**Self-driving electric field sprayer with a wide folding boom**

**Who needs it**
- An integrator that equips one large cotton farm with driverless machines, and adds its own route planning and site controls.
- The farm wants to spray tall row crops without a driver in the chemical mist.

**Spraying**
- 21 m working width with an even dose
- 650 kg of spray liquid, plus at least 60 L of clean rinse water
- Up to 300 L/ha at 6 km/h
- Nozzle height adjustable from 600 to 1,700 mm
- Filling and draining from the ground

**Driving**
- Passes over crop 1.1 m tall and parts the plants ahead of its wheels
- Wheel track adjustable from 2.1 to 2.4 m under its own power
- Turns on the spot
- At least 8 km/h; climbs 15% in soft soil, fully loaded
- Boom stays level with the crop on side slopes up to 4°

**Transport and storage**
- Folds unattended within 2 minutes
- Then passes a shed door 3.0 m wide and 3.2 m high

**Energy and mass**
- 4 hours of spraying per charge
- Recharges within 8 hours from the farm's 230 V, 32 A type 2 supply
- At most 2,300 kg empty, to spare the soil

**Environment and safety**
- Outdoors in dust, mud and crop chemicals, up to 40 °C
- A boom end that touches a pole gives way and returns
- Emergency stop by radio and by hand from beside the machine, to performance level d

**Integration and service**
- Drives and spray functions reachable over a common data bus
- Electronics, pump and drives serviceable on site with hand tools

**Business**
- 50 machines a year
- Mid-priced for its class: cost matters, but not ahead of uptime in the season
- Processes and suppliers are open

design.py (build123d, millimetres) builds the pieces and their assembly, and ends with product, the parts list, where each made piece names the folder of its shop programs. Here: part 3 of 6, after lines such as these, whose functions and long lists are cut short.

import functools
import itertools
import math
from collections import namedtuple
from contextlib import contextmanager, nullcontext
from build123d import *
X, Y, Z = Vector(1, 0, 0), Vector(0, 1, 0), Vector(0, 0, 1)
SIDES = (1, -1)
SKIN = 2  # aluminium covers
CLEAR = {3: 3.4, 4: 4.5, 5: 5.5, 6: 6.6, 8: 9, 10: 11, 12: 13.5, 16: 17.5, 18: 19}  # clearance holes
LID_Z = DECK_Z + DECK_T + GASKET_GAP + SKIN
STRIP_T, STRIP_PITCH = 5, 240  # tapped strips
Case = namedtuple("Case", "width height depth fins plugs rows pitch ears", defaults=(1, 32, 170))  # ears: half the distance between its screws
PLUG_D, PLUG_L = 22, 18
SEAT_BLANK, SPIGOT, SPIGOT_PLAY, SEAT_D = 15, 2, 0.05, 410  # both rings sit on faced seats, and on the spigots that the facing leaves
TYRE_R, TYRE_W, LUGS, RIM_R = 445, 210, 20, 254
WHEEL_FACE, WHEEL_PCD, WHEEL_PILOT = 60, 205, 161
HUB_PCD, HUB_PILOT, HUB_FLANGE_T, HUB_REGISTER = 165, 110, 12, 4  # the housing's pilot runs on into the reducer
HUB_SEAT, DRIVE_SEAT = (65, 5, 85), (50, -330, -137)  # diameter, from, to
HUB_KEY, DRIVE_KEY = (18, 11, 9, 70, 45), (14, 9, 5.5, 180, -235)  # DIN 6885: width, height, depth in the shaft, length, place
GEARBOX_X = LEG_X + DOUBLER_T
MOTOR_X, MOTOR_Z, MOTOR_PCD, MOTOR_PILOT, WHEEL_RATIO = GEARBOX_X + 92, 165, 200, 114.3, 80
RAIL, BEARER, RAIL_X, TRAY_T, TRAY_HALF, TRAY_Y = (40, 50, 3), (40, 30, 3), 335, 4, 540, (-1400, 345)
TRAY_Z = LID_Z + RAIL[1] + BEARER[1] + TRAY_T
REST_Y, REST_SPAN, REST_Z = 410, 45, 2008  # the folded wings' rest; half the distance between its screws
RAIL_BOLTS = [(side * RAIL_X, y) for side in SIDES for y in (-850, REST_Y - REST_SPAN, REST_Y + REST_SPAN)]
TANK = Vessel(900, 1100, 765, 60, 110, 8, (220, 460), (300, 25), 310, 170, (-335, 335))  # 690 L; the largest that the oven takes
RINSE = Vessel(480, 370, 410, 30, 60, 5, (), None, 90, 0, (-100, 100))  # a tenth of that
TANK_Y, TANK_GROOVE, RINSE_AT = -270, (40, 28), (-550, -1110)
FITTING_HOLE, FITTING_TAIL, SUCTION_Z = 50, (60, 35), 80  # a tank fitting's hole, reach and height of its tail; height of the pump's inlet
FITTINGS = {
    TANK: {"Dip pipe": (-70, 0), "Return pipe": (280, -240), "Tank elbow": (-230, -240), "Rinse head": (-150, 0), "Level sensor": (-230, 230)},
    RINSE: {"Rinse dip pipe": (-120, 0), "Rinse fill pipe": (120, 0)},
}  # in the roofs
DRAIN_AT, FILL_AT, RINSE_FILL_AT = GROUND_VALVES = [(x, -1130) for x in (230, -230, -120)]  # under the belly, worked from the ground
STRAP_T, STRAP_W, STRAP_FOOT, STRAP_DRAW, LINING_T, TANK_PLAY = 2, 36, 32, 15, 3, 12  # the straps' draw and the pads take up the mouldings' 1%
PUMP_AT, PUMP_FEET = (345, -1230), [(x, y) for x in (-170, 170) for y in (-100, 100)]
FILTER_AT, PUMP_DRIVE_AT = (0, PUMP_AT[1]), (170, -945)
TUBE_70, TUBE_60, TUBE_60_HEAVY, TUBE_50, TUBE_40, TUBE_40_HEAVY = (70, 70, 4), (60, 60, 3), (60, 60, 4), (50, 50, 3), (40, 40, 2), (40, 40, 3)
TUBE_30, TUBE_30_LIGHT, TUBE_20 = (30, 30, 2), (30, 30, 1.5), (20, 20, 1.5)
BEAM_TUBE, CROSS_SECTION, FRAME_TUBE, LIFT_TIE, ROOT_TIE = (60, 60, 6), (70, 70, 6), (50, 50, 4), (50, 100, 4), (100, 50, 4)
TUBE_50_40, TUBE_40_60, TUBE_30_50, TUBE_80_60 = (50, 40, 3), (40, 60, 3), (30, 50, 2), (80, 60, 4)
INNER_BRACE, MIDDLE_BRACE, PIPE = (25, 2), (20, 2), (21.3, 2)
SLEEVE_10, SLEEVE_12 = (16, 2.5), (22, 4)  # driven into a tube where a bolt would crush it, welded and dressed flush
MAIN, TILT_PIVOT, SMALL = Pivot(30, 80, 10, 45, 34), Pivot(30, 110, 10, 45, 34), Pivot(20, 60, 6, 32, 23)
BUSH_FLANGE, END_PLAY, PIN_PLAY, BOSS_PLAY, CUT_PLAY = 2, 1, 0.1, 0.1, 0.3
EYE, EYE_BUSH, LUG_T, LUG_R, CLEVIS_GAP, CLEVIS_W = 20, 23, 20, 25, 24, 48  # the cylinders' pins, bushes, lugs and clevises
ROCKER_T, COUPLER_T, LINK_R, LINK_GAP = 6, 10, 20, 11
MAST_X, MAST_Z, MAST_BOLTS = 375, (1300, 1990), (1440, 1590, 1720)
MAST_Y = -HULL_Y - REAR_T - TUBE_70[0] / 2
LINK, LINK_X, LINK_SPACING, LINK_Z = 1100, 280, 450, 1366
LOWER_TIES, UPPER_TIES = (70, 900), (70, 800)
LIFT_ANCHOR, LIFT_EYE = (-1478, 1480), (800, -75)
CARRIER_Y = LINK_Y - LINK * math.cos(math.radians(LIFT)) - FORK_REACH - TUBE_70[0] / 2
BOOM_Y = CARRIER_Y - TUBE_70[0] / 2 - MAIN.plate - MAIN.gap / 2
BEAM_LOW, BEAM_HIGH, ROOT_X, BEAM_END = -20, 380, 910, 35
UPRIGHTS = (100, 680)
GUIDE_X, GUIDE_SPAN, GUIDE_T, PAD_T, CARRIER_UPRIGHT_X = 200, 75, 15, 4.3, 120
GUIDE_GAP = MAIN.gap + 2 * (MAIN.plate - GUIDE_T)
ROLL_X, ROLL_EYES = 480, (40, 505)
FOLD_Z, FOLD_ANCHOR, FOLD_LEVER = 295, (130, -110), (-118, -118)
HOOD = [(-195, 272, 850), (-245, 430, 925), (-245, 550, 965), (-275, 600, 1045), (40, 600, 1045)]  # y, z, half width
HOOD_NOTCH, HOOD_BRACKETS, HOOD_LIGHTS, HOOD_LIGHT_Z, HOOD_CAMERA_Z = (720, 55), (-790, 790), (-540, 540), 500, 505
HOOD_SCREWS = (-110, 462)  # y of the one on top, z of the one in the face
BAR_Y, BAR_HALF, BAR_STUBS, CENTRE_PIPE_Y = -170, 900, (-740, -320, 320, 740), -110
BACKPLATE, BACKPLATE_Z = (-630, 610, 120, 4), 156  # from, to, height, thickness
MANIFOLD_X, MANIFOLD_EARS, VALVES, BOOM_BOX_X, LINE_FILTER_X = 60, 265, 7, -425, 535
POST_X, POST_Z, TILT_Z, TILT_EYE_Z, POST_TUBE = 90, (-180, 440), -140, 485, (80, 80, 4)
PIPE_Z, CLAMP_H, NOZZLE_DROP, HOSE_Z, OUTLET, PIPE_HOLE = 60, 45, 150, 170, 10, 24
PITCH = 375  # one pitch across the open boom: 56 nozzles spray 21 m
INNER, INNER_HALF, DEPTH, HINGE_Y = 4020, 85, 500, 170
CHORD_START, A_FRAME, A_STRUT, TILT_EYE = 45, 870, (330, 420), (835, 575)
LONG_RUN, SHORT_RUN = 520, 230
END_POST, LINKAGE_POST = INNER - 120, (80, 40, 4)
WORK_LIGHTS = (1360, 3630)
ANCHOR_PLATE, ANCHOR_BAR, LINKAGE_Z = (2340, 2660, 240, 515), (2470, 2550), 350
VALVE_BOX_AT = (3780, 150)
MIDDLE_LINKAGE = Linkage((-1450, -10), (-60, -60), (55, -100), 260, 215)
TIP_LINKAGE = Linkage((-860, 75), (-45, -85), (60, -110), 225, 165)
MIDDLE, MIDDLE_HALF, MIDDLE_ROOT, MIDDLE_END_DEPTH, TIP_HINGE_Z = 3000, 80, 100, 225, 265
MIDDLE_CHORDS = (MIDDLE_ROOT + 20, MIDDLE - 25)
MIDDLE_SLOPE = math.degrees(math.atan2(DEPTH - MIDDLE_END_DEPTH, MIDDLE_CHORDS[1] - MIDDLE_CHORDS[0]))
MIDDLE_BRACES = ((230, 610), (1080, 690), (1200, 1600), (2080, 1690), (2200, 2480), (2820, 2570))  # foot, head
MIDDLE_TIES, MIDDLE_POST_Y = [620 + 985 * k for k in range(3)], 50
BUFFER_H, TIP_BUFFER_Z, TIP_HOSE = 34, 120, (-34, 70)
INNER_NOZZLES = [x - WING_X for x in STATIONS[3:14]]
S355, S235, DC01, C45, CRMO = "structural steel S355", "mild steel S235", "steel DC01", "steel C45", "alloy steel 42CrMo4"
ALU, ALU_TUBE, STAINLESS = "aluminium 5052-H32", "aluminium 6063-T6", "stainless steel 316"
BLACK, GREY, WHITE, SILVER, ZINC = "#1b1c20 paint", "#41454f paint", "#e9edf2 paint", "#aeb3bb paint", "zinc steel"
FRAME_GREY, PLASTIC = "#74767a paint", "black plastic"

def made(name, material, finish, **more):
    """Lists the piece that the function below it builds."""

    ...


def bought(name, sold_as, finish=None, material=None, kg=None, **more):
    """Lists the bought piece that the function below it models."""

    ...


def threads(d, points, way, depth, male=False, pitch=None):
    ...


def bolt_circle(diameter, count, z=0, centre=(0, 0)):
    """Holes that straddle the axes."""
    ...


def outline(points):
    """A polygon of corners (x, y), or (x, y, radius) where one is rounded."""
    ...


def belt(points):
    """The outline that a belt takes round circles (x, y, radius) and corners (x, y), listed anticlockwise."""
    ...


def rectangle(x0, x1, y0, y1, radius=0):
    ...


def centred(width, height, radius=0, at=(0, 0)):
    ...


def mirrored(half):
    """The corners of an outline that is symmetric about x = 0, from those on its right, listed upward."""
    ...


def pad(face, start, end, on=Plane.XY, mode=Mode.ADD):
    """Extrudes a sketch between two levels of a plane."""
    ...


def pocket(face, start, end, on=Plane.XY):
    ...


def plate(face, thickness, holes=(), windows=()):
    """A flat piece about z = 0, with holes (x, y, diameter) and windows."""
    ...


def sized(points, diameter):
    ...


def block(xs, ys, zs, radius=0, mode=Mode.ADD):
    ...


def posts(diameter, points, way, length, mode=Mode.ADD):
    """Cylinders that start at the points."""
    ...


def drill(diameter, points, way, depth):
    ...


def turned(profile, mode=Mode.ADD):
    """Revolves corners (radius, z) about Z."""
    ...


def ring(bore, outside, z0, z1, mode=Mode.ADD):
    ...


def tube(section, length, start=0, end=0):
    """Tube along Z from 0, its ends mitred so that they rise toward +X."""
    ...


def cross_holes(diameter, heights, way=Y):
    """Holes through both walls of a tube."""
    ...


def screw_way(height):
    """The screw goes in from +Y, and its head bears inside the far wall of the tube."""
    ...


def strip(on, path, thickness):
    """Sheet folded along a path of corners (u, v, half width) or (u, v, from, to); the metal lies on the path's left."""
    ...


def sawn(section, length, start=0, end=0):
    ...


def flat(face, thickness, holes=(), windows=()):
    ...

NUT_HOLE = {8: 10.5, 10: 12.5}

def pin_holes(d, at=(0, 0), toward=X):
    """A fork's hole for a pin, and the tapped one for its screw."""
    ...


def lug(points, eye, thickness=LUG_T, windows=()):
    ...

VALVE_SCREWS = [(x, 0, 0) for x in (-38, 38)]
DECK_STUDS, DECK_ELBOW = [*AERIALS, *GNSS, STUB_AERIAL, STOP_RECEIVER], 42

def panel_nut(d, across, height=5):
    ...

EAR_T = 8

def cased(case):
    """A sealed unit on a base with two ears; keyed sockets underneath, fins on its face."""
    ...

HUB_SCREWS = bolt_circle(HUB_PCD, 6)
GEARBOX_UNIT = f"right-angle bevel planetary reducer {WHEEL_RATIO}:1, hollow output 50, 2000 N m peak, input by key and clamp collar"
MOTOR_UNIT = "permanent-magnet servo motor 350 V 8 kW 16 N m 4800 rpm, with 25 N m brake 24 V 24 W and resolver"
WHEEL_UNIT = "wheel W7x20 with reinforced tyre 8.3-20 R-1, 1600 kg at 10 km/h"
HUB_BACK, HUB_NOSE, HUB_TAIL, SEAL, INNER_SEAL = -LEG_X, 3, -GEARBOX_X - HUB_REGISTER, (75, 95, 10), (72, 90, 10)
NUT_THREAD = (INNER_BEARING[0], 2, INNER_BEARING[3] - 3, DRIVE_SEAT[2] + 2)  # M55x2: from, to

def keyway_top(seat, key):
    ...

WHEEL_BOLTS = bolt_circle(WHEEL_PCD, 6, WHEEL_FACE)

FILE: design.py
@bought("Axle nut", "self-locking bearing nut KMK11, M55x2", "steel", C45, threads=threads(NUT_THREAD[0], [(0, 0, 0)], -Z, 13, pitch=NUT_THREAD[1]))
def make_axle_nut():
    with BuildPart() as part:
        ring(NUT_THREAD[0], 75, -13, 0)
        with PolarLocations(37.5, 4):
            Box(6, 7, 30, mode=Mode.SUBTRACT)
    return part.part


RIM_T, DISC_T = 5, 8
RIM_PROFILE = [(RIM_R + 18, -97), (RIM_R + 18, -89), (RIM_R, -89), (RIM_R, -60), (RIM_R - 22, -45), (RIM_R - 22, 45), (RIM_R, 60), (RIM_R, 89), (RIM_R + 18, 89), (RIM_R + 18, 97)]


@bought("Rim", WHEEL_UNIT, BLACK, S235, 15)
def make_rim():
    inside = [(RIM_R - RIM_T, 97), (RIM_R - RIM_T, 63), (RIM_R - 22 - RIM_T, 48), (RIM_R - 22 - RIM_T, 30), (140, WHEEL_FACE + DISC_T), (WHEEL_PILOT / 2, WHEEL_FACE + DISC_T)]
    inside += [(WHEEL_PILOT / 2, WHEEL_FACE), (138, WHEEL_FACE), (RIM_R - 22 - RIM_T, 21), (RIM_R - 22 - RIM_T, -48), (RIM_R - RIM_T, -63), (RIM_R - RIM_T, -97)]
    with BuildPart() as part:
        turned(RIM_PROFILE + inside)
        drill(CLEAR[18], WHEEL_BOLTS, Z, DISC_T)
    return part.part


@bought("Tyre", WHEEL_UNIT, "black rubber", "rubber NR", 23)
def make_tyre():
    half, base = TYRE_W / 2, TYRE_R - 28
    with BuildPart() as tread:
        turned([(base - 10, -40), (TYRE_R, -40), (TYRE_R, half), (base - 45, half), (base - 55, half - 14), (base - 16, half - 24)])
        pad(outline([(-62, -12), (-32, -12), (76, half + 5), (42, half + 5)]), base - 80, TYRE_R + 5, Plane.YZ, Mode.INTERSECT)
        split(bisect_by=Plane((TYRE_R, 0, 45), z_dir=(1, 0.1, 0.35)), keep=Keep.BOTTOM)
    bar = tread.part
    with BuildPart() as part:
        wall = [(base, half - 8, 30), (RIM_R + 70, half, 150), (RIM_R + 18, 89), (RIM_R, 89), (RIM_R, 72), (RIM_R + 70, half - 20), (base - 30, half - 34)]
        turned(wall + [(p[0], -p[1], *p[2:]) for p in reversed(wall)])
        with PolarLocations(0, LUGS):
            add(bar)
        with PolarLocations(0, LUGS, 180 / LUGS):
            add(bar.mirror(Plane.XY))
    return part.part


GEARBOX_D, SLEEVE_D, SLEEVE_END = 182, INNER_SEAL[0], DRIVE_SEAT[1] - 1
MOTOR_AT = Vector(MOTOR_Z, 0, -MOTOR_X)  # the wheel's +x points up
MOTOR_SCREWS = [MOTOR_AT + Vector(0, p.X, p.Y) for p in bolt_circle(MOTOR_PCD, 4)]
GEARBOX_THREADS = [p - Z * GEARBOX_X for p in HUB_SCREWS]


@bought("Wheel reducer", GEARBOX_UNIT, GREY, "ductile iron", 22, threads=threads(12, GEARBOX_THREADS, -Z, 24) + threads(12, MOTOR_SCREWS, -X, 20))
def make_wheel_reducer():
    with BuildPart() as part:
        pad(belt([(0, 0, 108), (MOTOR_Z - 22, -80), (MOTOR_Z - 22, 80)]), -GEARBOX_X - GEARBOX_D, -GEARBOX_X)
        pad(centred(180, 180, 12, (0, MOTOR_AT.Z)), MOTOR_Z - 22, MOTOR_Z, Plane.YZ)
        drill(SLEEVE_D + 0.1, [(0, 0, -GEARBOX_X)], -Z, GEARBOX_D)
        drill(HUB_PILOT + SPIGOT_PLAY, [(0, 0, -GEARBOX_X)], -Z, HUB_REGISTER + 1)
        drill(60.1, [MOTOR_AT], -X, MOTOR_Z)
        drill(MOTOR_PILOT, [MOTOR_AT], -X, 4)
        drill(12, GEARBOX_THREADS, -Z, 24)
        drill(12, MOTOR_SCREWS, -X, 20)
    return part.part


@bought("Wheel reducer output", GEARBOX_UNIT, "steel", CRMO, 4)
def make_wheel_reducer_output():
    ends = (SLEEVE_END, DRIVE_SEAT[2])
    with BuildPart() as part:
        ring(DRIVE_SEAT[0], SLEEVE_D, *ends)
        chamfer(part.edges().filter_by(GeomType.CIRCLE), 1)
        pocket(rectangle(0, keyway_top(DRIVE_SEAT, DRIVE_KEY), -DRIVE_KEY[0] / 2, DRIVE_KEY[0] / 2), *ends)
    return part.part


@bought("Wheel reducer input", GEARBOX_UNIT, "steel", CRMO, 1.5)
def make_wheel_reducer_input():
    """The bevel pinion with its shaft coupling, along z from the motor's flange."""
    with BuildPart() as part:
        turned([(0, SLEEVE_D / 2 + 0.2 - MOTOR_Z), (20, SLEEVE_D / 2 + 0.2 - MOTOR_Z), (30, SLEEVE_D / 2 + 25 - MOTOR_Z), (30, -6), (17.5, -6), (17.5, -68), (0, -68)])
        block((0, 20.8), (-5, 5), (-68, -6), mode=Mode.SUBTRACT)
        block((-30, 0), (-1, 1), (-45, -6), mode=Mode.SUBTRACT)
    return part.part


STATOR_L, BRAKE_L, RESOLVER_L = 250, 65, 35


@bought("Wheel motor", MOTOR_UNIT, BLACK, "aluminium 6063-T6", 13)
def make_wheel_motor():
    with BuildPart() as part:
        posts(MOTOR_PILOT - 0.02, [(0, 0, -3)], Z, 3)
        block((-90, 90), (-90, 90), (0, 14), 12)
        posts(168, [(0, 0, 14)], Z, STATOR_L - 14)
        block((-35, 35), (75, 115), (150, 230), 6)
        drill(35.1, [(0, 0, -3)], Z, STATOR_L + 3)
        drill(108, [(0, 0, 45)], Z, 160)
        drill(CLEAR[12], bolt_circle(MOTOR_PCD, 4), Z, 14)
    return part.part


@bought("Wheel rotor", MOTOR_UNIT, "steel", C45, 5)
def make_wheel_rotor():
    with BuildPart() as part:
        turned([(0, -65), (17.5, -65), (17.5, 45.1), (53, 45.1), (53, 204.9), (17.5, 204.9), (17.5, STATOR_L + BRAKE_L - 5), (6, STATOR_L + BRAKE_L - 5), (6, STATOR_L + BRAKE_L + 20), (0, STATOR_L + BRAKE_L + 20)])
        block((0, 20.5), (-5, 5), (-62, -10))
    return part.part


@bought("Wheel brake", MOTOR_UNIT, "blackened steel", C45, 2.5)
def make_wheel_brake():
    with BuildPart() as part:
        ring(35.1, 140, STATOR_L, STATOR_L + BRAKE_L)
    return part.part


@bought("Wheel resolver", MOTOR_UNIT, "aluminium", "aluminium A380", 0.4)
def make_wheel_resolver():
    with BuildPart() as part:
        posts(90, [(0, 0, STATOR_L + BRAKE_L)], Z, RESOLVER_L)
        drill(12.1, [(0, 0, STATOR_L + BRAKE_L)], Z, 22)
    return part.part


# ---------------------------------------------------------------- tanks and pump

FILTER_SCREWS = [(x, 0, 0) for x in (-30, 30)]
RELIEF_AT, RINSE_VALVE_AT = (FITTINGS[TANK]["Return pipe"][0] - PUMP_AT[0], 40), (-150, 40)
PUMP_DRIVE_SCREWS = [(x, 0, 0) for x in (-70, 70)]
STOP_T, STOP_FOOT, STOP_H, STOP_HALF = 5, 40, 80, 180
SHELF_X, SHELF_Y = RINSE_AT[0] - RINSE.length / 2 - TANK_PLAY - STOP_FOOT - 3, RINSE_AT[1] + RINSE.width / 2 + 50


def strap_bolt(vessel):
    return vessel.width / 2 + LINING_T + STRAP_T + STRAP_FOOT - 12


STRAP_BOLTS = [(side * strap_bolt(TANK), TANK_Y + y) for side in SIDES for y in TANK.straps]
STRAP_BOLTS += [(RINSE_AT[0] + x, RINSE_AT[1] + side * strap_bolt(RINSE)) for side in SIDES for x in RINSE.straps]


@made("Tray rail", ALU_TUBE, BLACK)
def make_tray_rail():
    with BuildPart() as part:
        tube(RAIL, REST_Y + REST_SPAN + 20 - TRAY_Y[0])
        cross_holes(SLEEVE_10[0], [y - TRAY_Y[0] for x, y in RAIL_BOLTS if x > 0])
    return part.part


@made("Rail sleeve", ALU_TUBE, BLACK)
def make_rail_sleeve():
    return sawn(SLEEVE_10, RAIL[1])


@made("Tray bearer", ALU_TUBE, BLACK)
def make_tray_bearer():
    return sawn(BEARER, TANK.width)


@made("Long tray bearer", ALU_TUBE, BLACK)
def make_long_tray_bearer():
    return sawn(BEARER, TRAY_HALF - SHELF_X - 80)


@made("Tank tray", ALU, BLACK)
def make_tank_tray():
    rear, front = TRAY_Y
    shape = outline([(SHELF_X, rear, 40), (TRAY_HALF, rear, 40), (TRAY_HALF, front, 40), (-TRAY_HALF, front, 40), (-TRAY_HALF, SHELF_Y, 20), (SHELF_X, SHELF_Y, 40)])
    units = [(PUMP_AT[0] + x, PUMP_AT[1] + y) for x, y in PUMP_FEET] + [(FILTER_AT[0] + x, FILTER_AT[1]) for x, _, _ in FILTER_SCREWS]
    units += [(PUMP_DRIVE_AT[0] + x, PUMP_DRIVE_AT[1]) for x, _, _ in PUMP_DRIVE_SCREWS]
    ways = [(0, TANK_Y, TANK.sump[0] + 30), (*FILL_AT, 80), (*RINSE_FILL_AT, 80), *sized([p for p in RAIL_BOLTS if p[1] < front], 30)]
    return flat(shape, TRAY_T, sized(STRAP_BOLTS + units, CLEAR[8]) + ways)


@made("Tank stop", ALU, BLACK)
def make_tank_stop():
    with BuildPart() as part:
        strip(Plane.YZ, [(*p, STOP_HALF) for p in ((0, STOP_H), (0, 0), (STOP_FOOT, 0))], STOP_T)
    return part.part


@bought("Tank pad", "self-adhesive EPDM foam strip 50x18", "black rubber", "foam")
def make_tank_pad():
    """As squeezed between stop and tank."""
    with BuildPart() as part:
        block((-STOP_HALF, STOP_HALF), (-TANK_PLAY, 0), (STOP_H - 50, STOP_H))
    return part.part


def tank_form(vessel, inset=0):
    """The tank as moulded, still shut. Level grooves stiffen its walls, and leave the floor to drain into the sump."""
    wall, (floor, depth), shift = vessel.wall, TANK_GROOVE, inset * math.tan(math.radians(22.5))
    edge, half = 4 * wall - inset, floor / 2 + shift
    stations = [(inset, inset, edge)]  # height, how far in, fillet
    for z in vessel.grooves:
        stations += [(z - half - depth, inset, edge), (z - half, inset + depth, 2 * wall + inset), (z + half, inset + depth, 2 * wall + inset), (z + half + depth, inset, edge)]
    stations += [(vessel.height - vessel.shoulder - shift, inset, edge), (vessel.height - inset, vessel.shoulder + shift, edge)]

    def level(z):
        return part.edges().filter_by(lambda e: abs((e @ 0).Z - z) + abs((e @ 1).Z - z) < 0.01)

    with BuildPart() as part:
        loft([Plane.XY.offset(z) * centred(vessel.width - 2 * sunk, vessel.length - 2 * sunk, vessel.corner - sunk) for z, sunk, _ in stations], ruled=True)
        for z, _, radius in stations:
            fillet(level(z), radius)
        if vessel.sump:
            r, deep = vessel.sump[0] / 2 - shift, vessel.sump[1]
            turned([(0, inset), (r, inset), (r - deep, inset - deep, 2 * wall - inset), (0, inset - deep)])
            fillet(level(inset).filter_by(lambda e: (e @ 0).length < 2 * r), wall + inset)
    return part.part


def tank(vessel):
    outside, inside = tank_form(vessel), tank_form(vessel, vessel.wall)
    with BuildPart() as part:
        add(outside)
        add(inside, mode=Mode.SUBTRACT)
        drill(vessel.mouth, [(vessel.mouth_x, 0, vessel.height)], -Z, vessel.wall)
        drill(FITTING_HOLE, [(*p, vessel.height) for p in FITTINGS[vessel].values()], -Z, vessel.wall)
        if vessel.sump:
            drill(FITTING_HOLE, [(0, 0, -vessel.sump[1])], Z, vessel.wall)
    return part.part


@made("Tank", "HDPE", "#2b2d33 plastic")
def make_tank():
    return tank(TANK)


@made("Rinse tank", "HDPE", "white plastic")
def make_rinse_tank():
    return tank(RINSE)


NECK_WALL, NECK_H, NECK_PITCH = 10, 30, 6


def neck_thread(vessel, male):
    return threads(vessel.mouth + 2 * NECK_WALL, [(0, 0, NECK_H)], -Z, NECK_H - 12, male, NECK_PITCH)


def tank_neck(vessel):
    r = vessel.mouth / 2
    with BuildPart() as part:
        turned([(r, 0), (r + 30, 0), (r + 30, 6), (r + NECK_WALL, 6), (r + NECK_WALL, NECK_H), (r, NECK_H)])
    return part.part


def tank_lid(vessel):
    r = vessel.mouth / 2 + NECK_WALL
    with BuildPart() as part:
        turned([(0, NECK_H), (r, NECK_H), (r, 12), (r + 6, 12), (r + 6, NECK_H + 6, 3), (0, NECK_H + 6)])
        block((-0.6 * r, 0.6 * r), (-6, 6), (NECK_H + 6, NECK_H + 22), 4)
    return part.part


@bought("Tank neck", "weld-on threaded lid ring, 310 clear", PLASTIC, "HDPE", threads=neck_thread(TANK, True))
def make_tank_neck():
    return tank_neck(TANK)


@bought("Tank lid", "screw lid 330 with EPDM gasket and breather valve", PLASTIC, "PP", threads=neck_thread(TANK, False))
def make_tank_lid():
    return tank_lid(TANK)


@bought("Rinse tank neck", "weld-on threaded lid ring, 90 clear", PLASTIC, "HDPE", threads=neck_thread(RINSE, True))
def make_rinse_tank_neck():
    return tank_neck(RINSE)


@bought("Rinse tank cap", "screw lid 110 with EPDM gasket and breather valve", PLASTIC, "PP", threads=neck_thread(RINSE, False))
def make_rinse_tank_cap():
    return tank_lid(RINSE)


def weld_boss(wall, top):
    turned([(0, -wall), (FITTING_HOLE / 2 - 0.5, -wall), (FITTING_HOLE / 2 - 0.5, 0), (35, 0), (35, 8), (20, 8), (20, top, 8), (0, top)])


def tank_elbow(vessel, length, hose=32):
    """With a pipe that reaches so far into the tank."""
    reach, tail = FITTING_TAIL
    with BuildPart() as part:
        weld_boss(vessel.wall, tail + 22)
        posts(hose, [(0, 0, 0)], -Z, length)
        posts(hose, [(0, 0, tail)], -Y, reach)
        drill(hose - 6, [(0, 0, -length)], Z, length + tail + 15)
        drill(hose - 7, [(0, 0, tail)], -Y, reach)
    return part.part


@bought("Tank elbow", "weld-on tank elbow 50 with 32 mm hose tail", PLASTIC, "HDPE")
def make_tank_elbow():
    """One drains the sump. One fills the tank through its roof, so that nothing siphons back."""
    return tank_elbow(TANK, TANK.wall)


@bought("Dip pipe", "weld-on tank elbow 50 with 32 mm hose tail and dip pipe cut to 772", PLASTIC, "HDPE")
def make_dip_pipe():
    """Ends in the sump, below the floor."""
    return tank_elbow(TANK, TANK.height + TANK.sump[1] - TANK.wall - 10)


@bought("Return pipe", "weld-on tank elbow 50 with 32 mm hose tail and dip pipe cut to 725", PLASTIC, "HDPE")
def make_return_pipe():
    return tank_elbow(TANK, TANK.height - 40)


@bought("Rinse dip pipe", "weld-on tank elbow 50 with 32 mm hose tail and dip pipe cut to 395", PLASTIC, "HDPE")
def make_rinse_dip_pipe():
    return tank_elbow(RINSE, RINSE.height - RINSE.wall - 10)


@bought("Rinse fill pipe", "weld-on tank elbow 50 with 32 mm hose tail and dip pipe cut to 398", PLASTIC, "HDPE")
def make_rinse_fill_pipe():
    """Fills the tank from the ground, and drains it as a siphon. It ends below the pump's pipe, which so lets no air into it."""
    return tank_elbow(RINSE, RINSE.height - RINSE.wall - 7)


@bought("Rinse head", "rotating tank rinsing nozzle on a weld-on elbow 50, 16 mm hose", PLASTIC, "HDPE")
def make_rinse_head():
    with BuildPart() as part:
        add(tank_elbow(TANK, 150, 18))
        ring(12, 40, -190, -150)
    return part.part


LEVEL_SENSOR_H = 60


@bought("Level sensor", "radar level sensor 24 V 1 W in a weld-on boss 50, IP67", PLASTIC, "HDPE", 0.2)
def make_level_sensor():
    with BuildPart() as part:
        weld_boss(TANK.wall, LEVEL_SENSOR_H)
    return part.part


VALVE_TAIL, DECK_TAIL = 45, TRAY_Z - TANK.sump[1] - FITTING_TAIL[1] - LID_Z


@bought("Ground valve", "flanged ball valve with 32 mm hose tail, cam coupling and lockable cap", PLASTIC, "PP-GF30", 0.6, threads=threads(8, VALVE_SCREWS, -Z, 12))
def make_ground_valve():
    with BuildPart() as part:
        block((-50, 50), (-28, 28), (-14, 0), 10)
        block((-27, 27), (-27, 27), (-62, 0), 10)
        posts(32, [(0, 0, 0)], Z, VALVE_TAIL)
        posts(40, [(0, 0, -36)], -Y, 70)
        posts(54, [(0, -70, -36)], -Y, 40)
        block((27, 35), (-12, 90), (-46, -26), 3)
        drill(25, [(0, 0, VALVE_TAIL)], -Z, VALVE_TAIL + 48)
        drill(8, VALVE_SCREWS, -Z, 12)
    return part.part


@bought("Deck elbow", "bulkhead elbow M42x2 with two 32 mm hose tails", PLASTIC, "PP", threads=threads(DECK_ELBOW, [(0, 0, 0)], -Z, 14, True, 2))
def make_deck_elbow():
    with BuildPart() as part:
        turned([(0, -VALVE_TAIL), (16, -VALVE_TAIL), (16, -14), (DECK_ELBOW / 2, -14), (DECK_ELBOW / 2, 0), (28, 0), (28, 4), (20, 4), (20, DECK_TAIL + 20, 8), (0, DECK_TAIL + 20)])
        posts(32, [(0, 0, DECK_TAIL)], Y, FITTING_TAIL[0])
        drill(26, [(0, 0, -VALVE_TAIL)], Z, VALVE_TAIL + DECK_TAIL + 14)
        drill(25, [(0, 0, DECK_TAIL)], Y, FITTING_TAIL[0])
    return part.part


@bought("Elbow nut", "bulkhead nut M42x2 with locking teeth", PLASTIC, "PP", threads=threads(DECK_ELBOW, [(0, 0, 0)], Z, 8, pitch=2))
def make_elbow_nut():
    return panel_nut(DECK_ELBOW, 52, 8)


def over_tank(vessel, out, start):
    """A path over the tank's shoulders, so far outside it, from this height."""
    x, top, cut = vessel.width / 2 + out, vessel.height + out, vessel.shoulder + out * (2 - math.sqrt(2))
    return [(x, start), (x, top - cut), (x - cut, top)]


def strap(vessel):
    """Its feet stand off the tray, so that their screws draw it tight."""
    half = over_tank(vessel, LINING_T + STRAP_T, STRAP_DRAW + STRAP_T)
    with BuildPart() as part:
        strip(Plane.XZ, [(*p, STRAP_W / 2) for p in mirrored([(half[0][0] + STRAP_FOOT, half[0][1]), *half])], STRAP_T)
        drill(CLEAR[8], [(side * strap_bolt(vessel), 0, STRAP_DRAW) for side in SIDES], Z, STRAP_T)
    return part.part


def strap_lining(vessel):
    with BuildPart() as part:
        strip(Plane.XZ, [(*p, STRAP_W / 2) for p in mirrored(over_tank(vessel, LINING_T, 30))], LINING_T)
    return part.part


@made("Tank strap", S235, BLACK)
def make_tank_strap():
    return strap(TANK)


@made("Rinse tank strap", S235, BLACK)
def make_rinse_tank_strap():
    return strap(RINSE)


@bought("Strap lining", "self-adhesive EPDM strip 36x3, 2300 long", "black rubber", "rubber EPDM")
def make_strap_lining():
    return strap_lining(TANK)


@bought("Rinse strap lining", "self-adhesive EPDM strip 36x3, 1200 long", "black rubber", "rubber EPDM")
def make_rinse_strap_lining():
    return strap_lining(RINSE)


REST_TUBE, REST_FOOT_T, REST_PAD_T, REST_BUFFERS = (80, 40, 2), 6, 10, (-28, 28)
REST_X, REST_FOOT_Z, REST_BEAM_Z = ROOT_X - INNER_HALF, LID_Z + RAIL[1] + REST_FOOT_T, REST_Z - BUFFER_H - REST_PAD_T - REST_TUBE[0] / 2


@made("Rest foot", S355, BLACK)
def make_rest_foot():
    return flat(centred(50, 2 * REST_SPAN + 30, 6), REST_FOOT_T, [(0, side * REST_SPAN, CLEAR[10]) for side in SIDES])


@made("Rest post", S355, BLACK)
def make_rest_post():
    return sawn(TUBE_40, REST_BEAM_Z - REST_TUBE[0] / 2 - REST_FOOT_Z)


@made("Rest beam", S355, BLACK)
def make_rest_beam():
    """Each folded wing is let down on it by its inboard lower chord."""
    return sawn(REST_TUBE, 2 * (REST_X - 10), -45, 45)


@made("Rest pad", S355, BLACK)
def make_rest_pad():
    return flat(centred(50, 100, 10), REST_PAD_T, [(0, y, 8) for y in REST_BUFFERS])

@bought("Spray pump", "diaphragm pump 120 L/min 8 bar with motor 48 V 2.2 kW, relief valve and rinse valve", "#4a1c1c paint", "aluminium A380", 24, threads=threads(8, [(*p, 0) for p in PUMP_FEET], Z, 20))
def make_spray_pump():
    with BuildPart() as part:
        block((-190, 190), (-115, 115), (0, 24), 15)
        posts(170, [(-10, 0, 108)], X, 230)
        block((-180, -10), (-70, 70), (24, 190), 20)
        posts(130, [(-100, -120, 108)], Y, 240)
        posts(32, [(-215, 0, SUCTION_Z)], X, 40)
        for d, at in ((32, RELIEF_AT), (18, RINSE_VALVE_AT), (26, (-100, 0))):
            posts(d, [(*at, 190)], Z, 35)
        drill(8, [(*p, 0) for p in PUMP_FEET], Z, 20)
    return part.part


@bought("Suction filter", "suction filter 50 mesh with three-way valve, 32 mm tails", PLASTIC, "PP", 1.4, threads=threads(8, FILTER_SCREWS, Z, 20))
def make_suction_filter():
    with BuildPart() as part:
        posts(120, [(0, 0, 0)], Z, 110)
        turned([(0, 110), (50, 110), (44, 250, 15), (0, 250)])
        posts(32, [(-95, 0, SUCTION_Z)], X, 190)
        posts(32, [(0, 0, SUCTION_Z)], Y, 95)
        drill(8, FILTER_SCREWS, Z, 20)
    return part.part


@bought("Pump drive", "motor controller 48 V 60 A with 24 V sensor input and CAN, IP67", "#8c939e paint", "aluminium A380", 2.5, threads=threads(8, PUMP_DRIVE_SCREWS, Z, 20))
def make_pump_drive():
    with BuildPart() as part:
        block((-100, 100), (-42, 42), (0, 180), 10)
        drill(8, PUMP_DRIVE_SCREWS, Z, 20)
    return part.part


# ---------------------------------------------------------------- mast, lift links and carrier

CROSS_TUBE = 2 * MAST_X - TUBE_70[0]
LINK_INSIDE = 2 * LINK_X - TUBE_60[0]
TIE = TUBE_50[0] / 2
X_BRACE = TUBE_50_40
X_RISE = LOWER_TIES[1] - LOWER_TIES[0] - 2 * TIE
X_RUN = LINK_INSIDE - 80
X_LEAN = math.degrees(math.atan2(X_RUN, X_RISE))


@made("Mast post", S355, FRAME_GREY)
def make_mast_post():
    with BuildPart() as part:
        tube(TUBE_70, MAST_Z[1] - MAST_Z[0])
        cross_holes(SLEEVE_12[0], [z - MAST_Z[0] for z in MAST_BOLTS])
    return part.part


@made("Mast sleeve", S355, FRAME_GREY)
def make_mast_sleeve():
    return sawn(SLEEVE_12, TUBE_70[0])


@made("Cross tube", S355, FRAME_GREY)
def make_cross_tube():
    return sawn(CROSS_SECTION, CROSS_TUBE)


@made("Lift anchor", S355, FRAME_GREY)
def make_lift_anchor():
    """Welded round three sides of the cross tube"""
    half = CROSS_SECTION[0] / 2
    front, low = MAST_Y + half - 4, LINK_Z - half - 15
    shape = belt([(front, low), (front, LINK_Z + half + 25), (*LIFT_ANCHOR, LUG_R + 3), (MAST_Y - half - 25, low)])
    return flat(shape, LUG_T, [(*LIFT_ANCHOR, EYE_BUSH)], [centred(2 * half, 2 * half, at=(MAST_Y, LINK_Z))])


@made("Lift link", S355, FRAME_GREY)
def make_lift_link():
    with BuildPart() as part:
        tube(TUBE_60, LINK + 2 * BEAM_END)
        cross_holes(MAIN.boss, [BEAM_END, BEAM_END + LINK])
    return part.part


@made("Link tie", S355, FRAME_GREY)
def make_link_tie():
    return sawn(FRAME_TUBE, LINK_INSIDE)


@made("Lift tie", S355, FRAME_GREY)
def make_lift_tie():
    """Takes the lift cylinder's 28 kN at its middle"""
    return sawn(LIFT_TIE, LINK_INSIDE)


@made("X brace", S355, FRAME_GREY)
def make_x_brace():
    return sawn(X_BRACE, math.hypot(X_RUN, X_RISE), X_LEAN, X_LEAN)


X_HALF = math.hypot(X_RUN, X_RISE) / 2 - X_BRACE[0] / 2 / math.sin(math.radians(2 * X_LEAN))


@made("X half brace", S355, FRAME_GREY)
def make_x_half_brace():
    return sawn(X_BRACE, X_HALF, X_LEAN, 2 * X_LEAN - 90)


@made("Lift lug", S355, FRAME_GREY)
def make_lift_lug():
    return lug([(LIFT_EYE[0] + 42, -TIE), (LIFT_EYE[0] - 42, -TIE), (*LIFT_EYE, LUG_R)], LIFT_EYE)


@made("Carrier upright", S355, GREY)
def make_carrier_upright():
    return sawn(TUBE_60_HEAVY, LINK_SPACING - TUBE_70[0])


ROLL_BRIDGE_Z = BEAM_HIGH + 80


@made("Roll plate", S355, GREY)
def make_roll_plate():
    return flat(belt([(0, BEAM_HIGH, 34), (58, ROLL_BRIDGE_Z + 22), (-58, ROLL_BRIDGE_Z + 22)]), MAIN.plate, pin_holes(MAIN.pin, (0, BEAM_HIGH), Y))


ROLL_RIB_X = 28


@made("Roll rib", S355, GREY)
def make_roll_rib():
    """Backs the roll plate against the thrust of the folded wings"""
    face, low = -TUBE_70[0] / 2, LINK_SPACING - TUBE_70[0] / 2
    return flat(outline([(face, low - 45), (face + 15, low - 45), (25, low - 10), (25, low), (face, low)]), MAIN.plate)


@made("Roll bridge", S355, GREY)
def make_roll_bridge():
    return sawn(TUBE_80_60, 130)


ROLL_TOP = (ROLL_X, ROLL_EYES[1])


@made("Roll anchor", S355, GREY)
def make_roll_anchor():
    top = LINK_SPACING + TUBE_70[0] / 2
    return lug([(140, top), (CROSS_TUBE / 2, top), (*ROLL_TOP, LUG_R), (250, top + 55)], ROLL_TOP)


GUIDE_BOLTS = [(0, side * GUIDE_SPAN) for side in SIDES]
PAD_STEM = 20


@made("Guide plate", S355, GREY)
def make_guide_plate():
    return flat(centred(100, 2 * GUIDE_SPAN + 50, 25), GUIDE_T, [(0, 0, PAD_STEM), *sized(GUIDE_BOLTS, CLEAR[12])])


@made("Guide spacer", S355, ZINC)
def make_guide_spacer():
    return sawn(SLEEVE_12, GUIDE_GAP)


PAD_PROFILE = [(PAD_STEM / 2 - 0.9, -9), (PAD_STEM / 2 + 0.1, -8), (PAD_STEM / 2 + 0.1, 0), (30, 0), (30, PAD_T - 1), (29, PAD_T)]


@made("Guide pad", "acetal (POM)", PLASTIC)
def make_guide_pad():
    with BuildPart() as part:
        turned([(0, PAD_PROFILE[0][1]), *PAD_PROFILE, (0, PAD_T)])
    return part.part


# ---------------------------------------------------------------- centre frame

BEAM = TUBE_60[0] / 2
FRAME_H = BEAM_HIGH - BEAM_LOW - 2 * BEAM
DIAGONAL_RUN = UPRIGHTS[1] - UPRIGHTS[0] - 2 * TIE - 90
HANGER = BEAM_LOW - BEAM - TILT_Z - TUBE_30[0] / 2  # brings the centre nozzles level with those of the wings


def frame_beam(roll_boss):
    with BuildPart() as part:
        tube(BEAM_TUBE, 2 * (ROOT_X + BEAM_END))
        cross_holes(MAIN.boss, [BEAM_END, BEAM_END + 2 * ROOT_X], X)
        if roll_boss:
            cross_holes(MAIN.boss, [BEAM_END + ROOT_X])
    return part.part


@made("Top beam", S355, GREY)
def make_top_beam():
    return frame_beam(True)


@made("Bottom beam", S355, GREY)
def make_bottom_beam():
    return frame_beam(False)


BEAM_STRAP_T = 10


@made("Beam strap", S355, GREY)
def make_beam_strap():
    """Gives the top beam back what the roll boss takes from it"""
    return flat(centred(2 * (UPRIGHTS[0] - TIE - 1), MAIN.gap - 4, 10), BEAM_STRAP_T)


@made("Frame upright", S355, GREY)
def make_frame_upright():
    return sawn(FRAME_TUBE, FRAME_H)


@made("Frame diagonal", S355, GREY)
def make_frame_diagonal():
    angle = math.degrees(math.atan2(DIAGONAL_RUN, FRAME_H))
    return sawn((*FRAME_TUBE[:2], 6), math.hypot(DIAGONAL_RUN, FRAME_H), angle, angle)


@made("Fold anchor", S355, GREY)
def make_fold_anchor():
    x, y = FOLD_ANCHOR
    shape = belt([(x, y, LUG_R), (UPRIGHTS[0] + TIE - 4, -TIE), (4 - UPRIGHTS[0] - TIE, -TIE), (-x, y, LUG_R)])
    return flat(shape, LUG_T, [(side * x, y, EYE_BUSH) for side in SIDES], [centred(130, 50, 20, (0, -80))])


ROLL_STUB = CARRIER_Y - BOOM_Y + 25 - BEAM


@made("Roll stub", S355, GREY)
def make_roll_stub():
    return sawn((70, 50, 4), ROLL_STUB)


@made("Bar hanger", S355, SILVER)
def make_bar_hanger():
    return sawn(TUBE_30, HANGER)


@made("Bar stub", S355, SILVER)
def make_bar_stub():
    with BuildPart() as part:
        tube(TUBE_30, 40 - BAR_Y)
        screw_way(20 - CENTRE_PIPE_Y)
    return part.part


@made("Guard bar", S355, SILVER)
def make_guard_bar():
    return sawn(TUBE_40, 2 * BAR_HALF)


BOOM_CASE, LINE_FILTER_EARS = Case(330, 110, 90, 7, 9, ears=185), 50
MANIFOLD_PLUG = -235 - PLUG_L
BACKPLATE_UNITS = {"Valve manifold": (MANIFOLD_X, MANIFOLD_EARS), "Boom controller": (BOOM_BOX_X, BOOM_CASE.ears), "Line filter": (LINE_FILTER_X, LINE_FILTER_EARS)}
BACKPLATE_SCREWS = [x + side * ears for x, ears in BACKPLATE_UNITS.values() for side in SIDES]


@made("Backplate", S355, GREY)
def make_backplate():
    start, end, height, thickness = BACKPLATE
    holes = [(x, 0, NUT_HOLE[8]) for x in BACKPLATE_SCREWS]
    return flat(rectangle(start, end, -height / 2, height / 2, 15), thickness, holes)


TAIL_Z = 49
TAIL_Y = -TIE - BACKPLATE[3] - TAIL_Z
VALVE_XS = [66 * (k - (VALVES - 1) / 2) for k in range(VALVES)]


@bought("Valve manifold", "manifold of seven electric section valves 24 V, with control valve, flow meter and pressure sensor, 10 bar", PLASTIC, "PP-GF30", 6)
def make_valve_manifold():
    with BuildPart() as part:
        block((-MANIFOLD_EARS - 14, MANIFOLD_EARS + 14), (-25, 25), (0, EAR_T), 8)
        block((-235, 235), (-30, 25), (0, 80), 10)
        posts(26, [(230, 0, TAIL_Z)], X, 25)
        posts(22, [(MANIFOLD_PLUG, 0, BOOM_CASE.depth / 2)], X, PLUG_L)
        for x in VALVE_XS:
            block((x - 28, x + 28), (25, 95), (12, 84), 8)
        posts(18, [(x, -30, TAIL_Z) for x in VALVE_XS], -Y, 25)
        drill(CLEAR[8], [(side * MANIFOLD_EARS, 0, 0) for side in SIDES], Z, EAR_T)
    return part.part


@bought("Boom controller", "boom controller 48 V 80 A: five motor bridges, two of them with a wired release, two fused feeds, 24 V converter for valves and lights, inclinometer and CAN, IP67", BLACK, "aluminium A380", 3.5)
def make_boom_controller():
    return cased(BOOM_CASE)


@bought("Line filter", "pressure filter 80 mesh, 10 bar, 25 mm tails", PLASTIC, "PP", 0.9)
def make_line_filter():
    """Its bowl hangs down, with its own length free under it."""
    with BuildPart() as part:
        block((-LINE_FILTER_EARS - 14, LINE_FILTER_EARS + 14), (-25, 25), (0, EAR_T), 8)
        block((-32, 32), (-30, 30), (0, 85), 8)
        posts(70, [(0, -25, TAIL_Z)], -Y, 70)
        posts(26, [(-36, 0, TAIL_Z)], X, 72)
        drill(CLEAR[8], [(side * LINE_FILTER_EARS, 0, 0) for side in SIDES], Z, EAR_T)
    return part.part


HOOD_FACE, HOOD_TOP = HOOD[1][0], HOOD[-1][1]
HOOD_LIGHT_SCREWS = [(x, 0, 0) for x in (-110, 110)]
CAMERA_SCREWS = [(x, 0, 0) for x in (-55, 55)]


@made("Hood", ALU, WHITE)
def make_hood():
    chin = Vector(0, HOOD[1][0] - HOOD[0][0], HOOD[1][1] - HOOD[0][1]).normalized()
    chin_plane = Plane((0, *HOOD[0][:2]), x_dir=X, z_dir=X.cross(chin))
    notch, high = HOOD_NOTCH
    units = [(x + u, HOOD_LIGHT_Z) for x in HOOD_LIGHTS for u, _, _ in HOOD_LIGHT_SCREWS] + [(u, HOOD_CAMERA_Z) for u, _, _ in CAMERA_SCREWS]
    with BuildPart() as part:
        strip(Plane.YZ, HOOD[::-1], SKIN)
        for side in SIDES:
            pocket(outline([(side * notch, -10), (side * (notch + 15), high), (side * 1000, high), (side * 1000, -10)]), -5, 5, chin_plane)
        drill(CLEAR[8], [(x, HOOD_FACE, z) for x, z in units], Y, SKIN)
        drill(16, [(x, HOOD_FACE, HOOD_LIGHT_Z) for x in HOOD_LIGHTS] + [(0, HOOD_FACE, HOOD_CAMERA_Z)], Y, SKIN)
        drill(CLEAR[5], [(x, HOOD_FACE, HOOD_SCREWS[1]) for x in HOOD_BRACKETS], Y, SKIN)
        drill(CLEAR[5], [(x, HOOD_SCREWS[0], HOOD_TOP) for x in HOOD_BRACKETS], -Z, SKIN)
    return part.part


@made("Hood bracket", S235, GREY)
def make_hood_bracket():
    thickness, face, top = 8, HOOD_FACE + SKIN, HOOD_TOP - SKIN
    with BuildPart() as part:
        strip(Plane.YZ, [(*p, 30) for p in ((BEAM + thickness, BEAM_HIGH - 20), (BEAM + thickness, top), (face, top), (face, HOOD_SCREWS[1] - 16))], thickness)
        drill(5, [(0, face, HOOD_SCREWS[1])], Y, thickness)
        drill(5, [(0, HOOD_SCREWS[0], top)], -Z, thickness)
    return part.part


@made("Camera panel", ALU, WHITE)
def make_camera_panel():
    return flat(rectangle(-115, 115, -200, 42, 8), SKIN, [(0, 0, 16), *sized(CAMERA_SCREWS, CLEAR[8])])


@bought("Hood light", "LED light strip 24 V 15 W, IP67", "#dfe6ee plastic", "PC", 0.3, threads=threads(8, HOOD_LIGHT_SCREWS, Z, 13))
def make_hood_light():
    with BuildPart() as part:
        block((-150, 150), (-22, 22), (0, 22), 10)
        chamfer(part.edges().group_by(Axis.Z)[-1], 6)
        drill(8, HOOD_LIGHT_SCREWS, Z, 13)
    return part.part


@bought("Camera", "stereo camera 24 V 6 W, Ethernet, IP67", PLASTIC, "aluminium A380", 0.6, threads=threads(8, CAMERA_SCREWS, Z, 13))
def make_camera():
    with BuildPart() as part:
        pad(outline(mirrored([(62, -50, 15), (88, -20, 10), (88, 38, 10)])), 0, 45)
        pocket(centred(120, 30, 10, (0, -2)), 40, 45)
        posts(20, [(x, -2, 40) for x in (-40, 40)], Z, 3)
        drill(8, CAMERA_SCREWS, Z, 13)
    return part.part


# ---------------------------------------------------------------- knuckle

POST_HALF, POST_FOOT_T = POST_TUBE[0] / 2, 3


@made("Knuckle post", S355, SILVER)
def make_knuckle_post():
    with BuildPart() as part:
        tube(POST_TUBE, POST_Z[1] - POST_Z[0])
        cross_holes(TILT_PIVOT.boss, [TILT_Z - POST_Z[0]])
    return part.part


@made("Post cap", S355, SILVER)
def make_post_cap():
    return flat(centred(2 * POST_HALF + 8, 2 * POST_HALF + 8, 8), 10)


@made("Post foot", S355, SILVER)
def make_post_foot():
    return flat(centred(2 * POST_HALF - 3, 2 * POST_HALF - 3, 6), POST_FOOT_T, [(0, 0, 10)])


@made("Knuckle fork", S355, SILVER)
def make_knuckle_fork():
    foot, half = POST_X - POST_HALF, POST_HALF - 4
    return flat(belt([(0, 0, 30), (foot, -half), (foot, half)]), MAIN.plate, pin_holes(MAIN.pin))


@made("Cylinder lug", S355, SILVER)
def make_cylinder_lug():
    return lug([(-28, -35), (28, -35), (0, 0, LUG_R)], (0, 0))


@made("Fold lever", S355, SILVER)
def make_fold_lever():
    """Welded all round the post"""
    corners = [(POST_X + u * (POST_HALF - 8), v * (POST_HALF - 8), 24) for u, v in ((1, -1), (1, 1), (-1, 1))]
    seat = centred(2 * POST_HALF + CUT_PLAY, 2 * POST_HALF + CUT_PLAY, 2 * POST_TUBE[2], (POST_X, 0))
    return flat(belt([(*FOLD_LEVER, LUG_R + 2), *corners]), LUG_T, [(*FOLD_LEVER, EYE_BUSH), (-10, -50, 50)], [seat])


# ---------------------------------------------------------------- inner section

CHORD = TUBE_40[0] / 2
WEB_H = DEPTH - 2 * CHORD
INNER_END = INNER - TUBE_50_40[0] / 2
INNER_OUT = INNER_HALF + CHORD
A_HEAD = TUBE_60[0] / 2
A_STRUT_RUN = Vector(A_FRAME - TUBE_50_40[0] / 2 - A_STRUT[0], 0, A_STRUT[1] - CHORD)
END_TUBE_Y = (-HINGE_Y - 30, INNER_OUT)
ROOT_LUG = (34, 160, 260, 440, 19)  # half depth at the pin, where its taper starts and ends, its length, its half depth there
SHEAR_T, FLOOR_NOZZLES = 1.5, 3  # perforated sheets close the truss to a box, against the twist of the folding sections
FLOOR_STARTS = [INNER_NOZZLES[0] + PITCH / 4 + FLOOR_NOZZLES * PITCH * k for k in range(3)]
ROOF_PITCH = (WORK_LIGHTS[1] - WORK_LIGHTS[0]) / 14
LAMP_SCREWS = [(0, y, 0) for y in (-35, 35)]


def lean(run, rise):
    return math.degrees(math.atan2(run, rise))


@made("Inner lower chord", S355, SILVER)
def make_inner_lower_chord():
    return sawn(TUBE_40, INNER_END - CHORD_START)


@made("Inner top chord", S355, SILVER)
def make_inner_top_chord():
    return sawn(TUBE_40, INNER_END - A_FRAME - A_HEAD)


@made("Root lug", S355, SILVER)
def make_root_lug():
    deep, start, knee, end, half = ROOT_LUG
    with BuildPart() as part:
        plate(belt([(0, 0, deep), (start, -deep), (knee, -half), (knee, half), (start, deep)]), TILT_PIVOT.plate, pin_holes(TILT_PIVOT.pin))
        pad(rectangle(knee, end, -half, half), -TILT_PIVOT.plate / 2, TILT_PIVOT.plate / 2)
    return part.part


@made("Root tie", S355, SILVER)
def make_root_tie():
    return sawn(ROOT_TIE, TILT_PIVOT.gap)


def shear_sheet(half, pitch, count, window):
    return flat(rectangle(0, count * pitch, -half, half), SHEAR_T, windows=[centred(*window, 30, (pitch * (k + 0.5), 0)) for k in range(count)])


@made("Truss floor", S355, SILVER)
def make_truss_floor():
    """A window at each nozzle and under each clip's screw."""
    return shear_sheet(INNER_HALF, PITCH / 2, 2 * FLOOR_NOZZLES, (130, 90))


@made("Truss roof", S355, SILVER)
def make_truss_roof():
    return shear_sheet(INNER_HALF - CHORD, ROOF_PITCH, 18, (110, 70))


@made("Wing tie", S355, SILVER)
def make_wing_tie():
    with BuildPart() as part:
        tube(TUBE_30, 2 * (INNER_HALF - CHORD))
        screw_way(INNER_HALF - CHORD)
    return part.part


@made("A-frame post", S355, SILVER)
def make_a_frame_post():
    return sawn(TUBE_50_40, DEPTH - A_HEAD - CHORD)


@made("A-frame strut", S355, SILVER)
def make_a_frame_strut():
    angle = lean(A_STRUT_RUN.X, A_STRUT_RUN.Z)
    return sawn(TUBE_50_40, A_STRUT_RUN.length, angle, angle - 90)


@made("A-frame head", S355, SILVER)
def make_a_frame_head():
    return sawn(TUBE_60_HEAVY, 2 * INNER_OUT)


@made("Tilt lug", S355, SILVER)
def make_tilt_lug():
    top = DEPTH + A_HEAD
    return lug([(A_FRAME - 28, top), (A_FRAME + 28, top), (A_FRAME + 10, TILT_EYE[1] + 10), (*TILT_EYE, LUG_R)], TILT_EYE)


def inner_brace(run):
    return sawn(INNER_BRACE, math.hypot(run, WEB_H), lean(run, WEB_H), lean(run, WEB_H))


@made("Long brace", S355, SILVER)
def make_long_brace():
    return inner_brace(LONG_RUN)


@made("Short brace", S355, SILVER)
def make_short_brace():
    return inner_brace(SHORT_RUN)


@made("End post", S355, SILVER)
def make_end_post():
    return sawn(TUBE_40_HEAVY, WEB_H)


@made("Linkage post", S355, SILVER)
def make_linkage_post():
    """The end post that carries the middle fold's rocker"""
    return sawn(LINKAGE_POST, WEB_H)


@made("Hinge tube", S355, SILVER)
def make_hinge_tube():
    with BuildPart() as part:
        tube(TUBE_50_40, END_TUBE_Y[1] - END_TUBE_Y[0])
        cross_holes(SMALL.boss, [-HINGE_Y - END_TUBE_Y[0]])
    return part.part


@made("Anchor plate", S355, SILVER)
def make_anchor_plate():
    slot = rectangle(ANCHOR_BAR[0] - 0.2, ANCHOR_BAR[1] + 0.2, LINKAGE_Z - LUG_T / 2, LINKAGE_Z + LUG_T / 2 + 0.4)
    return flat(rectangle(*ANCHOR_PLATE, 20), 4, windows=[slot])


MIDDLE_ANCHOR, MIDDLE_ROCKER = ((INNER + x, -HINGE_Y - y) for x, y in (MIDDLE_LINKAGE.anchor, MIDDLE_LINKAGE.rocker_at))


@made("Anchor bar", S355, SILVER)
def make_anchor_bar():
    (start, end), (x, y), out = ANCHOR_BAR, MIDDLE_ANCHOR, INNER_OUT + 12
    shape = outline([(end, out), (start, out), (start, -out), (x - 45, y - LUG_R, 20), (x + LUG_R, y - LUG_R, 24), (x + LUG_R, y + LUG_R, 24), (end, y + LUG_R + 10)])
    return flat(shape, LUG_T, [(x, y, EYE_BUSH)], [rectangle(start + 20, end - 20, -80, 80, 12)])


@made("Middle rocker lug", S355, SILVER)
def make_middle_rocker_lug():
    return lug([(END_POST + CHORD, -INNER_HALF + 18), (END_POST + CHORD, -INNER_HALF - 18), (*MIDDLE_ROCKER, LINK_R + 2)], MIDDLE_ROCKER, COUPLER_T)


@made("Lamp plate", S355, SILVER)
def make_lamp_plate():
    return flat(centred(120, 2 * INNER_OUT - 20, 10), 4, [(0, 0, 14)] + [(y, 0, CLEAR[8]) for _, y, _ in LAMP_SCREWS])


@bought("Work light", "LED light bar 24 V 60 W, IP67", GREY, "aluminium A380", 1.3, threads=threads(8, [(y, 0, 0) for _, y, _ in LAMP_SCREWS], Z, 12))
def make_work_light():
    with BuildPart() as part:
        block((-55, 55), (-25, 25), (0, 14), 6)
        pad(centred(400, 72, 14, (0, 50)), -35, 35, Plane.XZ)
        for side in SIDES:
            pocket(centred(350, 44, 8, (0, 50)), 31, 35, Plane.XZ if side > 0 else Plane.XZ.offset(-66))
        drill(8, [(y, 0, 0) for _, y, _ in LAMP_SCREWS], Z, 12)
    return part.part


JUNCTION, JUNCTION_EAR = (200, 50, 45), 6


@bought("Junction box", "sealed junction box for work lights, 24 V 10 A, IP67", PLASTIC, "PA6-GF30", 0.3)
def make_junction_box():
    length, width, height = JUNCTION
    with BuildPart() as part:
        pad(centred(STRIP_PITCH + 20, 20, 6), 0, JUNCTION_EAR)
        pad(centred(length, width, 8), 0, height)
        drill(CLEAR[5], [(side * STRIP_PITCH / 2, 0, 0) for side in SIDES], Z, JUNCTION_EAR)
    return part.part


VALVE_BOX_SCREWS = [(x, 25, 0) for x in (-50, 50)]
NODE_SOCKETS, NODE_SOCKET_Z = [24 * k for k in range(-2, 3)], 65


@made("Valve box plate", S355, SILVER)
def make_valve_box_plate():
    x, z = VALVE_BOX_AT
    holes = [(x + u, z + v, CLEAR[8]) for u, v, _ in VALVE_BOX_SCREWS]
    return flat(rectangle(x - 90, END_POST + 12, -12, z + 100, 10), 4, holes, [centred(130, 32, 12, (x, z + NODE_SOCKET_Z))])


@bought("Wing node", "dual motor controller 48 V 2 x 25 A, with 24 V 200 W converter for lights, valves and sensors, CAN, IP67", BLACK, "aluminium A380", 1.8, threads=threads(8, VALVE_BOX_SCREWS, Z, 12))
def make_wing_node():
    with BuildPart() as part:
        block((-105, 105), (-100, 100), (0, 80), 12)
        posts(18, [(x, NODE_SOCKET_Z, 0) for x in NODE_SOCKETS], -Z, 4)
        drill(8, VALVE_BOX_SCREWS, Z, 12)
    return part.part


# ---------------------------------------------------------------- folding links


def link_outline(length):
    return belt([(0, 0, LINK_R), (length, 0, LINK_R)])


def rocker_plate(linkage):
    return flat(link_outline(linkage.rocker), ROCKER_T, [*pin_holes(EYE), (linkage.rocker, 0, EYE)])


def coupler_plate(linkage):
    return flat(link_outline(linkage.coupler), COUPLER_T, [(x, 0, EYE_BUSH) for x in (0, linkage.coupler)])


ROCKER_TIE = (60, 4)


@made("Rocker tie", S355, BLACK)
def make_rocker_tie():
    return flat(centred(ROCKER_TIE[0], LINK_GAP + 2 * ROCKER_T - 4), ROCKER_TIE[1])


@made("Middle rocker", S355, BLACK)
def make_middle_rocker():
    return rocker_plate(MIDDLE_LINKAGE)


@made("Middle coupler", S355, BLACK)
def make_middle_coupler():
    return coupler_plate(MIDDLE_LINKAGE)


@made("Tip rocker", S355, BLACK)
def make_tip_rocker():
    return rocker_plate(TIP_LINKAGE)


@made("Tip coupler", S355, BLACK)
def make_tip_coupler():
    return coupler_plate(TIP_LINKAGE)


# ---------------------------------------------------------------- middle section

MIDDLE_OUT = MIDDLE_HALF + TUBE_30[0] / 2
TOP_CHORD_H, TOP_CHORD_W = TUBE_30_50[:2]
BRACE_GAP = 0.1  # for the weld's root
MIDDLE_POST, HINGE_POST, ANCHOR_STUB, LUG_TIE_Z = (40, 60, 4), (50, 40, 4), (60, 30, 3), 135  # they take the folds' linkage forces


def middle_brace_ends(k, side=1):
    """From a lower chord's top to the top chord's underside."""
    foot, head = MIDDLE_BRACES[k]
    slope = math.radians(MIDDLE_SLOPE)
    under = DEPTH - (head - MIDDLE_CHORDS[0]) * math.tan(slope) - TOP_CHORD_H / 2 / math.cos(slope)
    return Vector(foot, side * MIDDLE_HALF, TUBE_30[0] / 2), Vector(head, side * 12, under - BRACE_GAP)


def downhill(way):
    """Square to a leaning tube, in its upright plane."""
    return (way * way.Z - Z).normalized()


def middle_brace(k):
    foot, head = middle_brace_ends(k)
    way = (head - foot).normalized()
    across = downhill(way)
    top = Z.rotate(Axis.Y, MIDDLE_SLOPE)
    return sawn(MIDDLE_BRACE, (head - foot).length, lean(-across.Z, way.Z), lean(-across.dot(top), way.dot(top)))


@made("Middle brace A", S355, SILVER)
def make_middle_brace_a():
    return middle_brace(0)


@made("Middle brace B", S355, SILVER)
def make_middle_brace_b():
    return middle_brace(1)


@made("Middle brace C", S355, SILVER)
def make_middle_brace_c():
    return middle_brace(2)


@made("Middle brace D", S355, SILVER)
def make_middle_brace_d():
    return middle_brace(3)


@made("Middle brace E", S355, SILVER)
def make_middle_brace_e():
    return middle_brace(4)


@made("Middle brace F", S355, SILVER)
def make_middle_brace_f():
    return middle_brace(5)


@made("Middle lower chord", S355, SILVER)
def make_middle_lower_chord():
    return sawn(TUBE_30, MIDDLE_CHORDS[1] - MIDDLE_CHORDS[0])


@made("Middle top chord", S355, SILVER)
def make_middle_top_chord():
    return sawn(TUBE_30_50, math.hypot(MIDDLE_CHORDS[1] - MIDDLE_CHORDS[0], DEPTH - MIDDLE_END_DEPTH), MIDDLE_SLOPE, MIDDLE_SLOPE)


@made("Middle root tube", S355, SILVER)
def make_middle_root_tube():
    return sawn(TUBE_40_60, 2 * MIDDLE_OUT)


@made("Middle fork plate", S355, SILVER)
def make_middle_fork_plate():
    near, far, top = MIDDLE_ROOT - 26, MIDDLE_CHORDS[0], MIDDLE_POST_Y + MIDDLE_POST[1] / 2 + 6
    with BuildPart() as part:
        plate(belt([(0, -HINGE_Y, 26), (far, -MIDDLE_OUT), (far, -30), (near, -30)]), SMALL.plate, pin_holes(SMALL.pin, (0, -HINGE_Y)))
        pad(rectangle(near, far, -30, top), -SMALL.plate / 2, SMALL.plate / 2)
    return part.part


@made("Middle root post", S355, SILVER)
def make_middle_root_post():
    return sawn(MIDDLE_POST, DEPTH - SMALL.gap - 2 * SMALL.plate)


@made("Middle coupler lug", S355, SILVER)
def make_middle_coupler_lug():
    eye = (MIDDLE_LINKAGE.coupler_at[0], -HINGE_Y - MIDDLE_LINKAGE.coupler_at[1])
    foot = MIDDLE_POST_Y - MIDDLE_POST[1] / 2
    return flat(belt([(MIDDLE_ROOT + 20, foot), (MIDDLE_ROOT - 20, foot), (*eye, LINK_R + 2)]), ROCKER_T, pin_holes(EYE, eye, Y))


@made("Middle end tube", S355, SILVER)
def make_middle_end_tube():
    return sawn(TUBE_50_40, 2 * MIDDLE_OUT)


@made("Tip hinge post", S355, SILVER)
def make_tip_hinge_post():
    with BuildPart() as part:
        tube(HINGE_POST, TIP_HINGE_Z + 28 - CHORD)
        cross_holes(PIPE_HOLE, [PIPE_Z - CHORD], X)
        cross_holes(SMALL.boss, [TIP_HINGE_Z - CHORD])
    return part.part


TIP_ROCKER = (MIDDLE + TIP_LINKAGE.rocker_at[0], TIP_HINGE_Z + TIP_LINKAGE.rocker_at[1])


@made("Tip rocker lug", S355, SILVER)
def make_tip_rocker_lug():
    """Stands on the chord and on the end tube, and is tied to the hinge post."""
    foot, (start, end) = TUBE_30[0] / 2, (MIDDLE + side * TUBE_50_40[0] / 2 for side in (-1, 1))
    window = outline([(MIDDLE - 105, 45, 8), (MIDDLE - 5, 45, 8), (MIDDLE - 50, 140, 8)])
    return lug([(MIDDLE - 155, foot), (end, foot), (end, LUG_TIE_Z + CHORD + 3), (*TIP_ROCKER, LINK_R + 2)], TIP_ROCKER, COUPLER_T, [window, rectangle(start, end + 1, 0, CHORD)])


@made("Lug tie", S355, SILVER)
def make_lug_tie():
    return sawn(TUBE_40_HEAVY, MIDDLE_HALF - (COUPLER_T + HINGE_POST[1]) / 2)
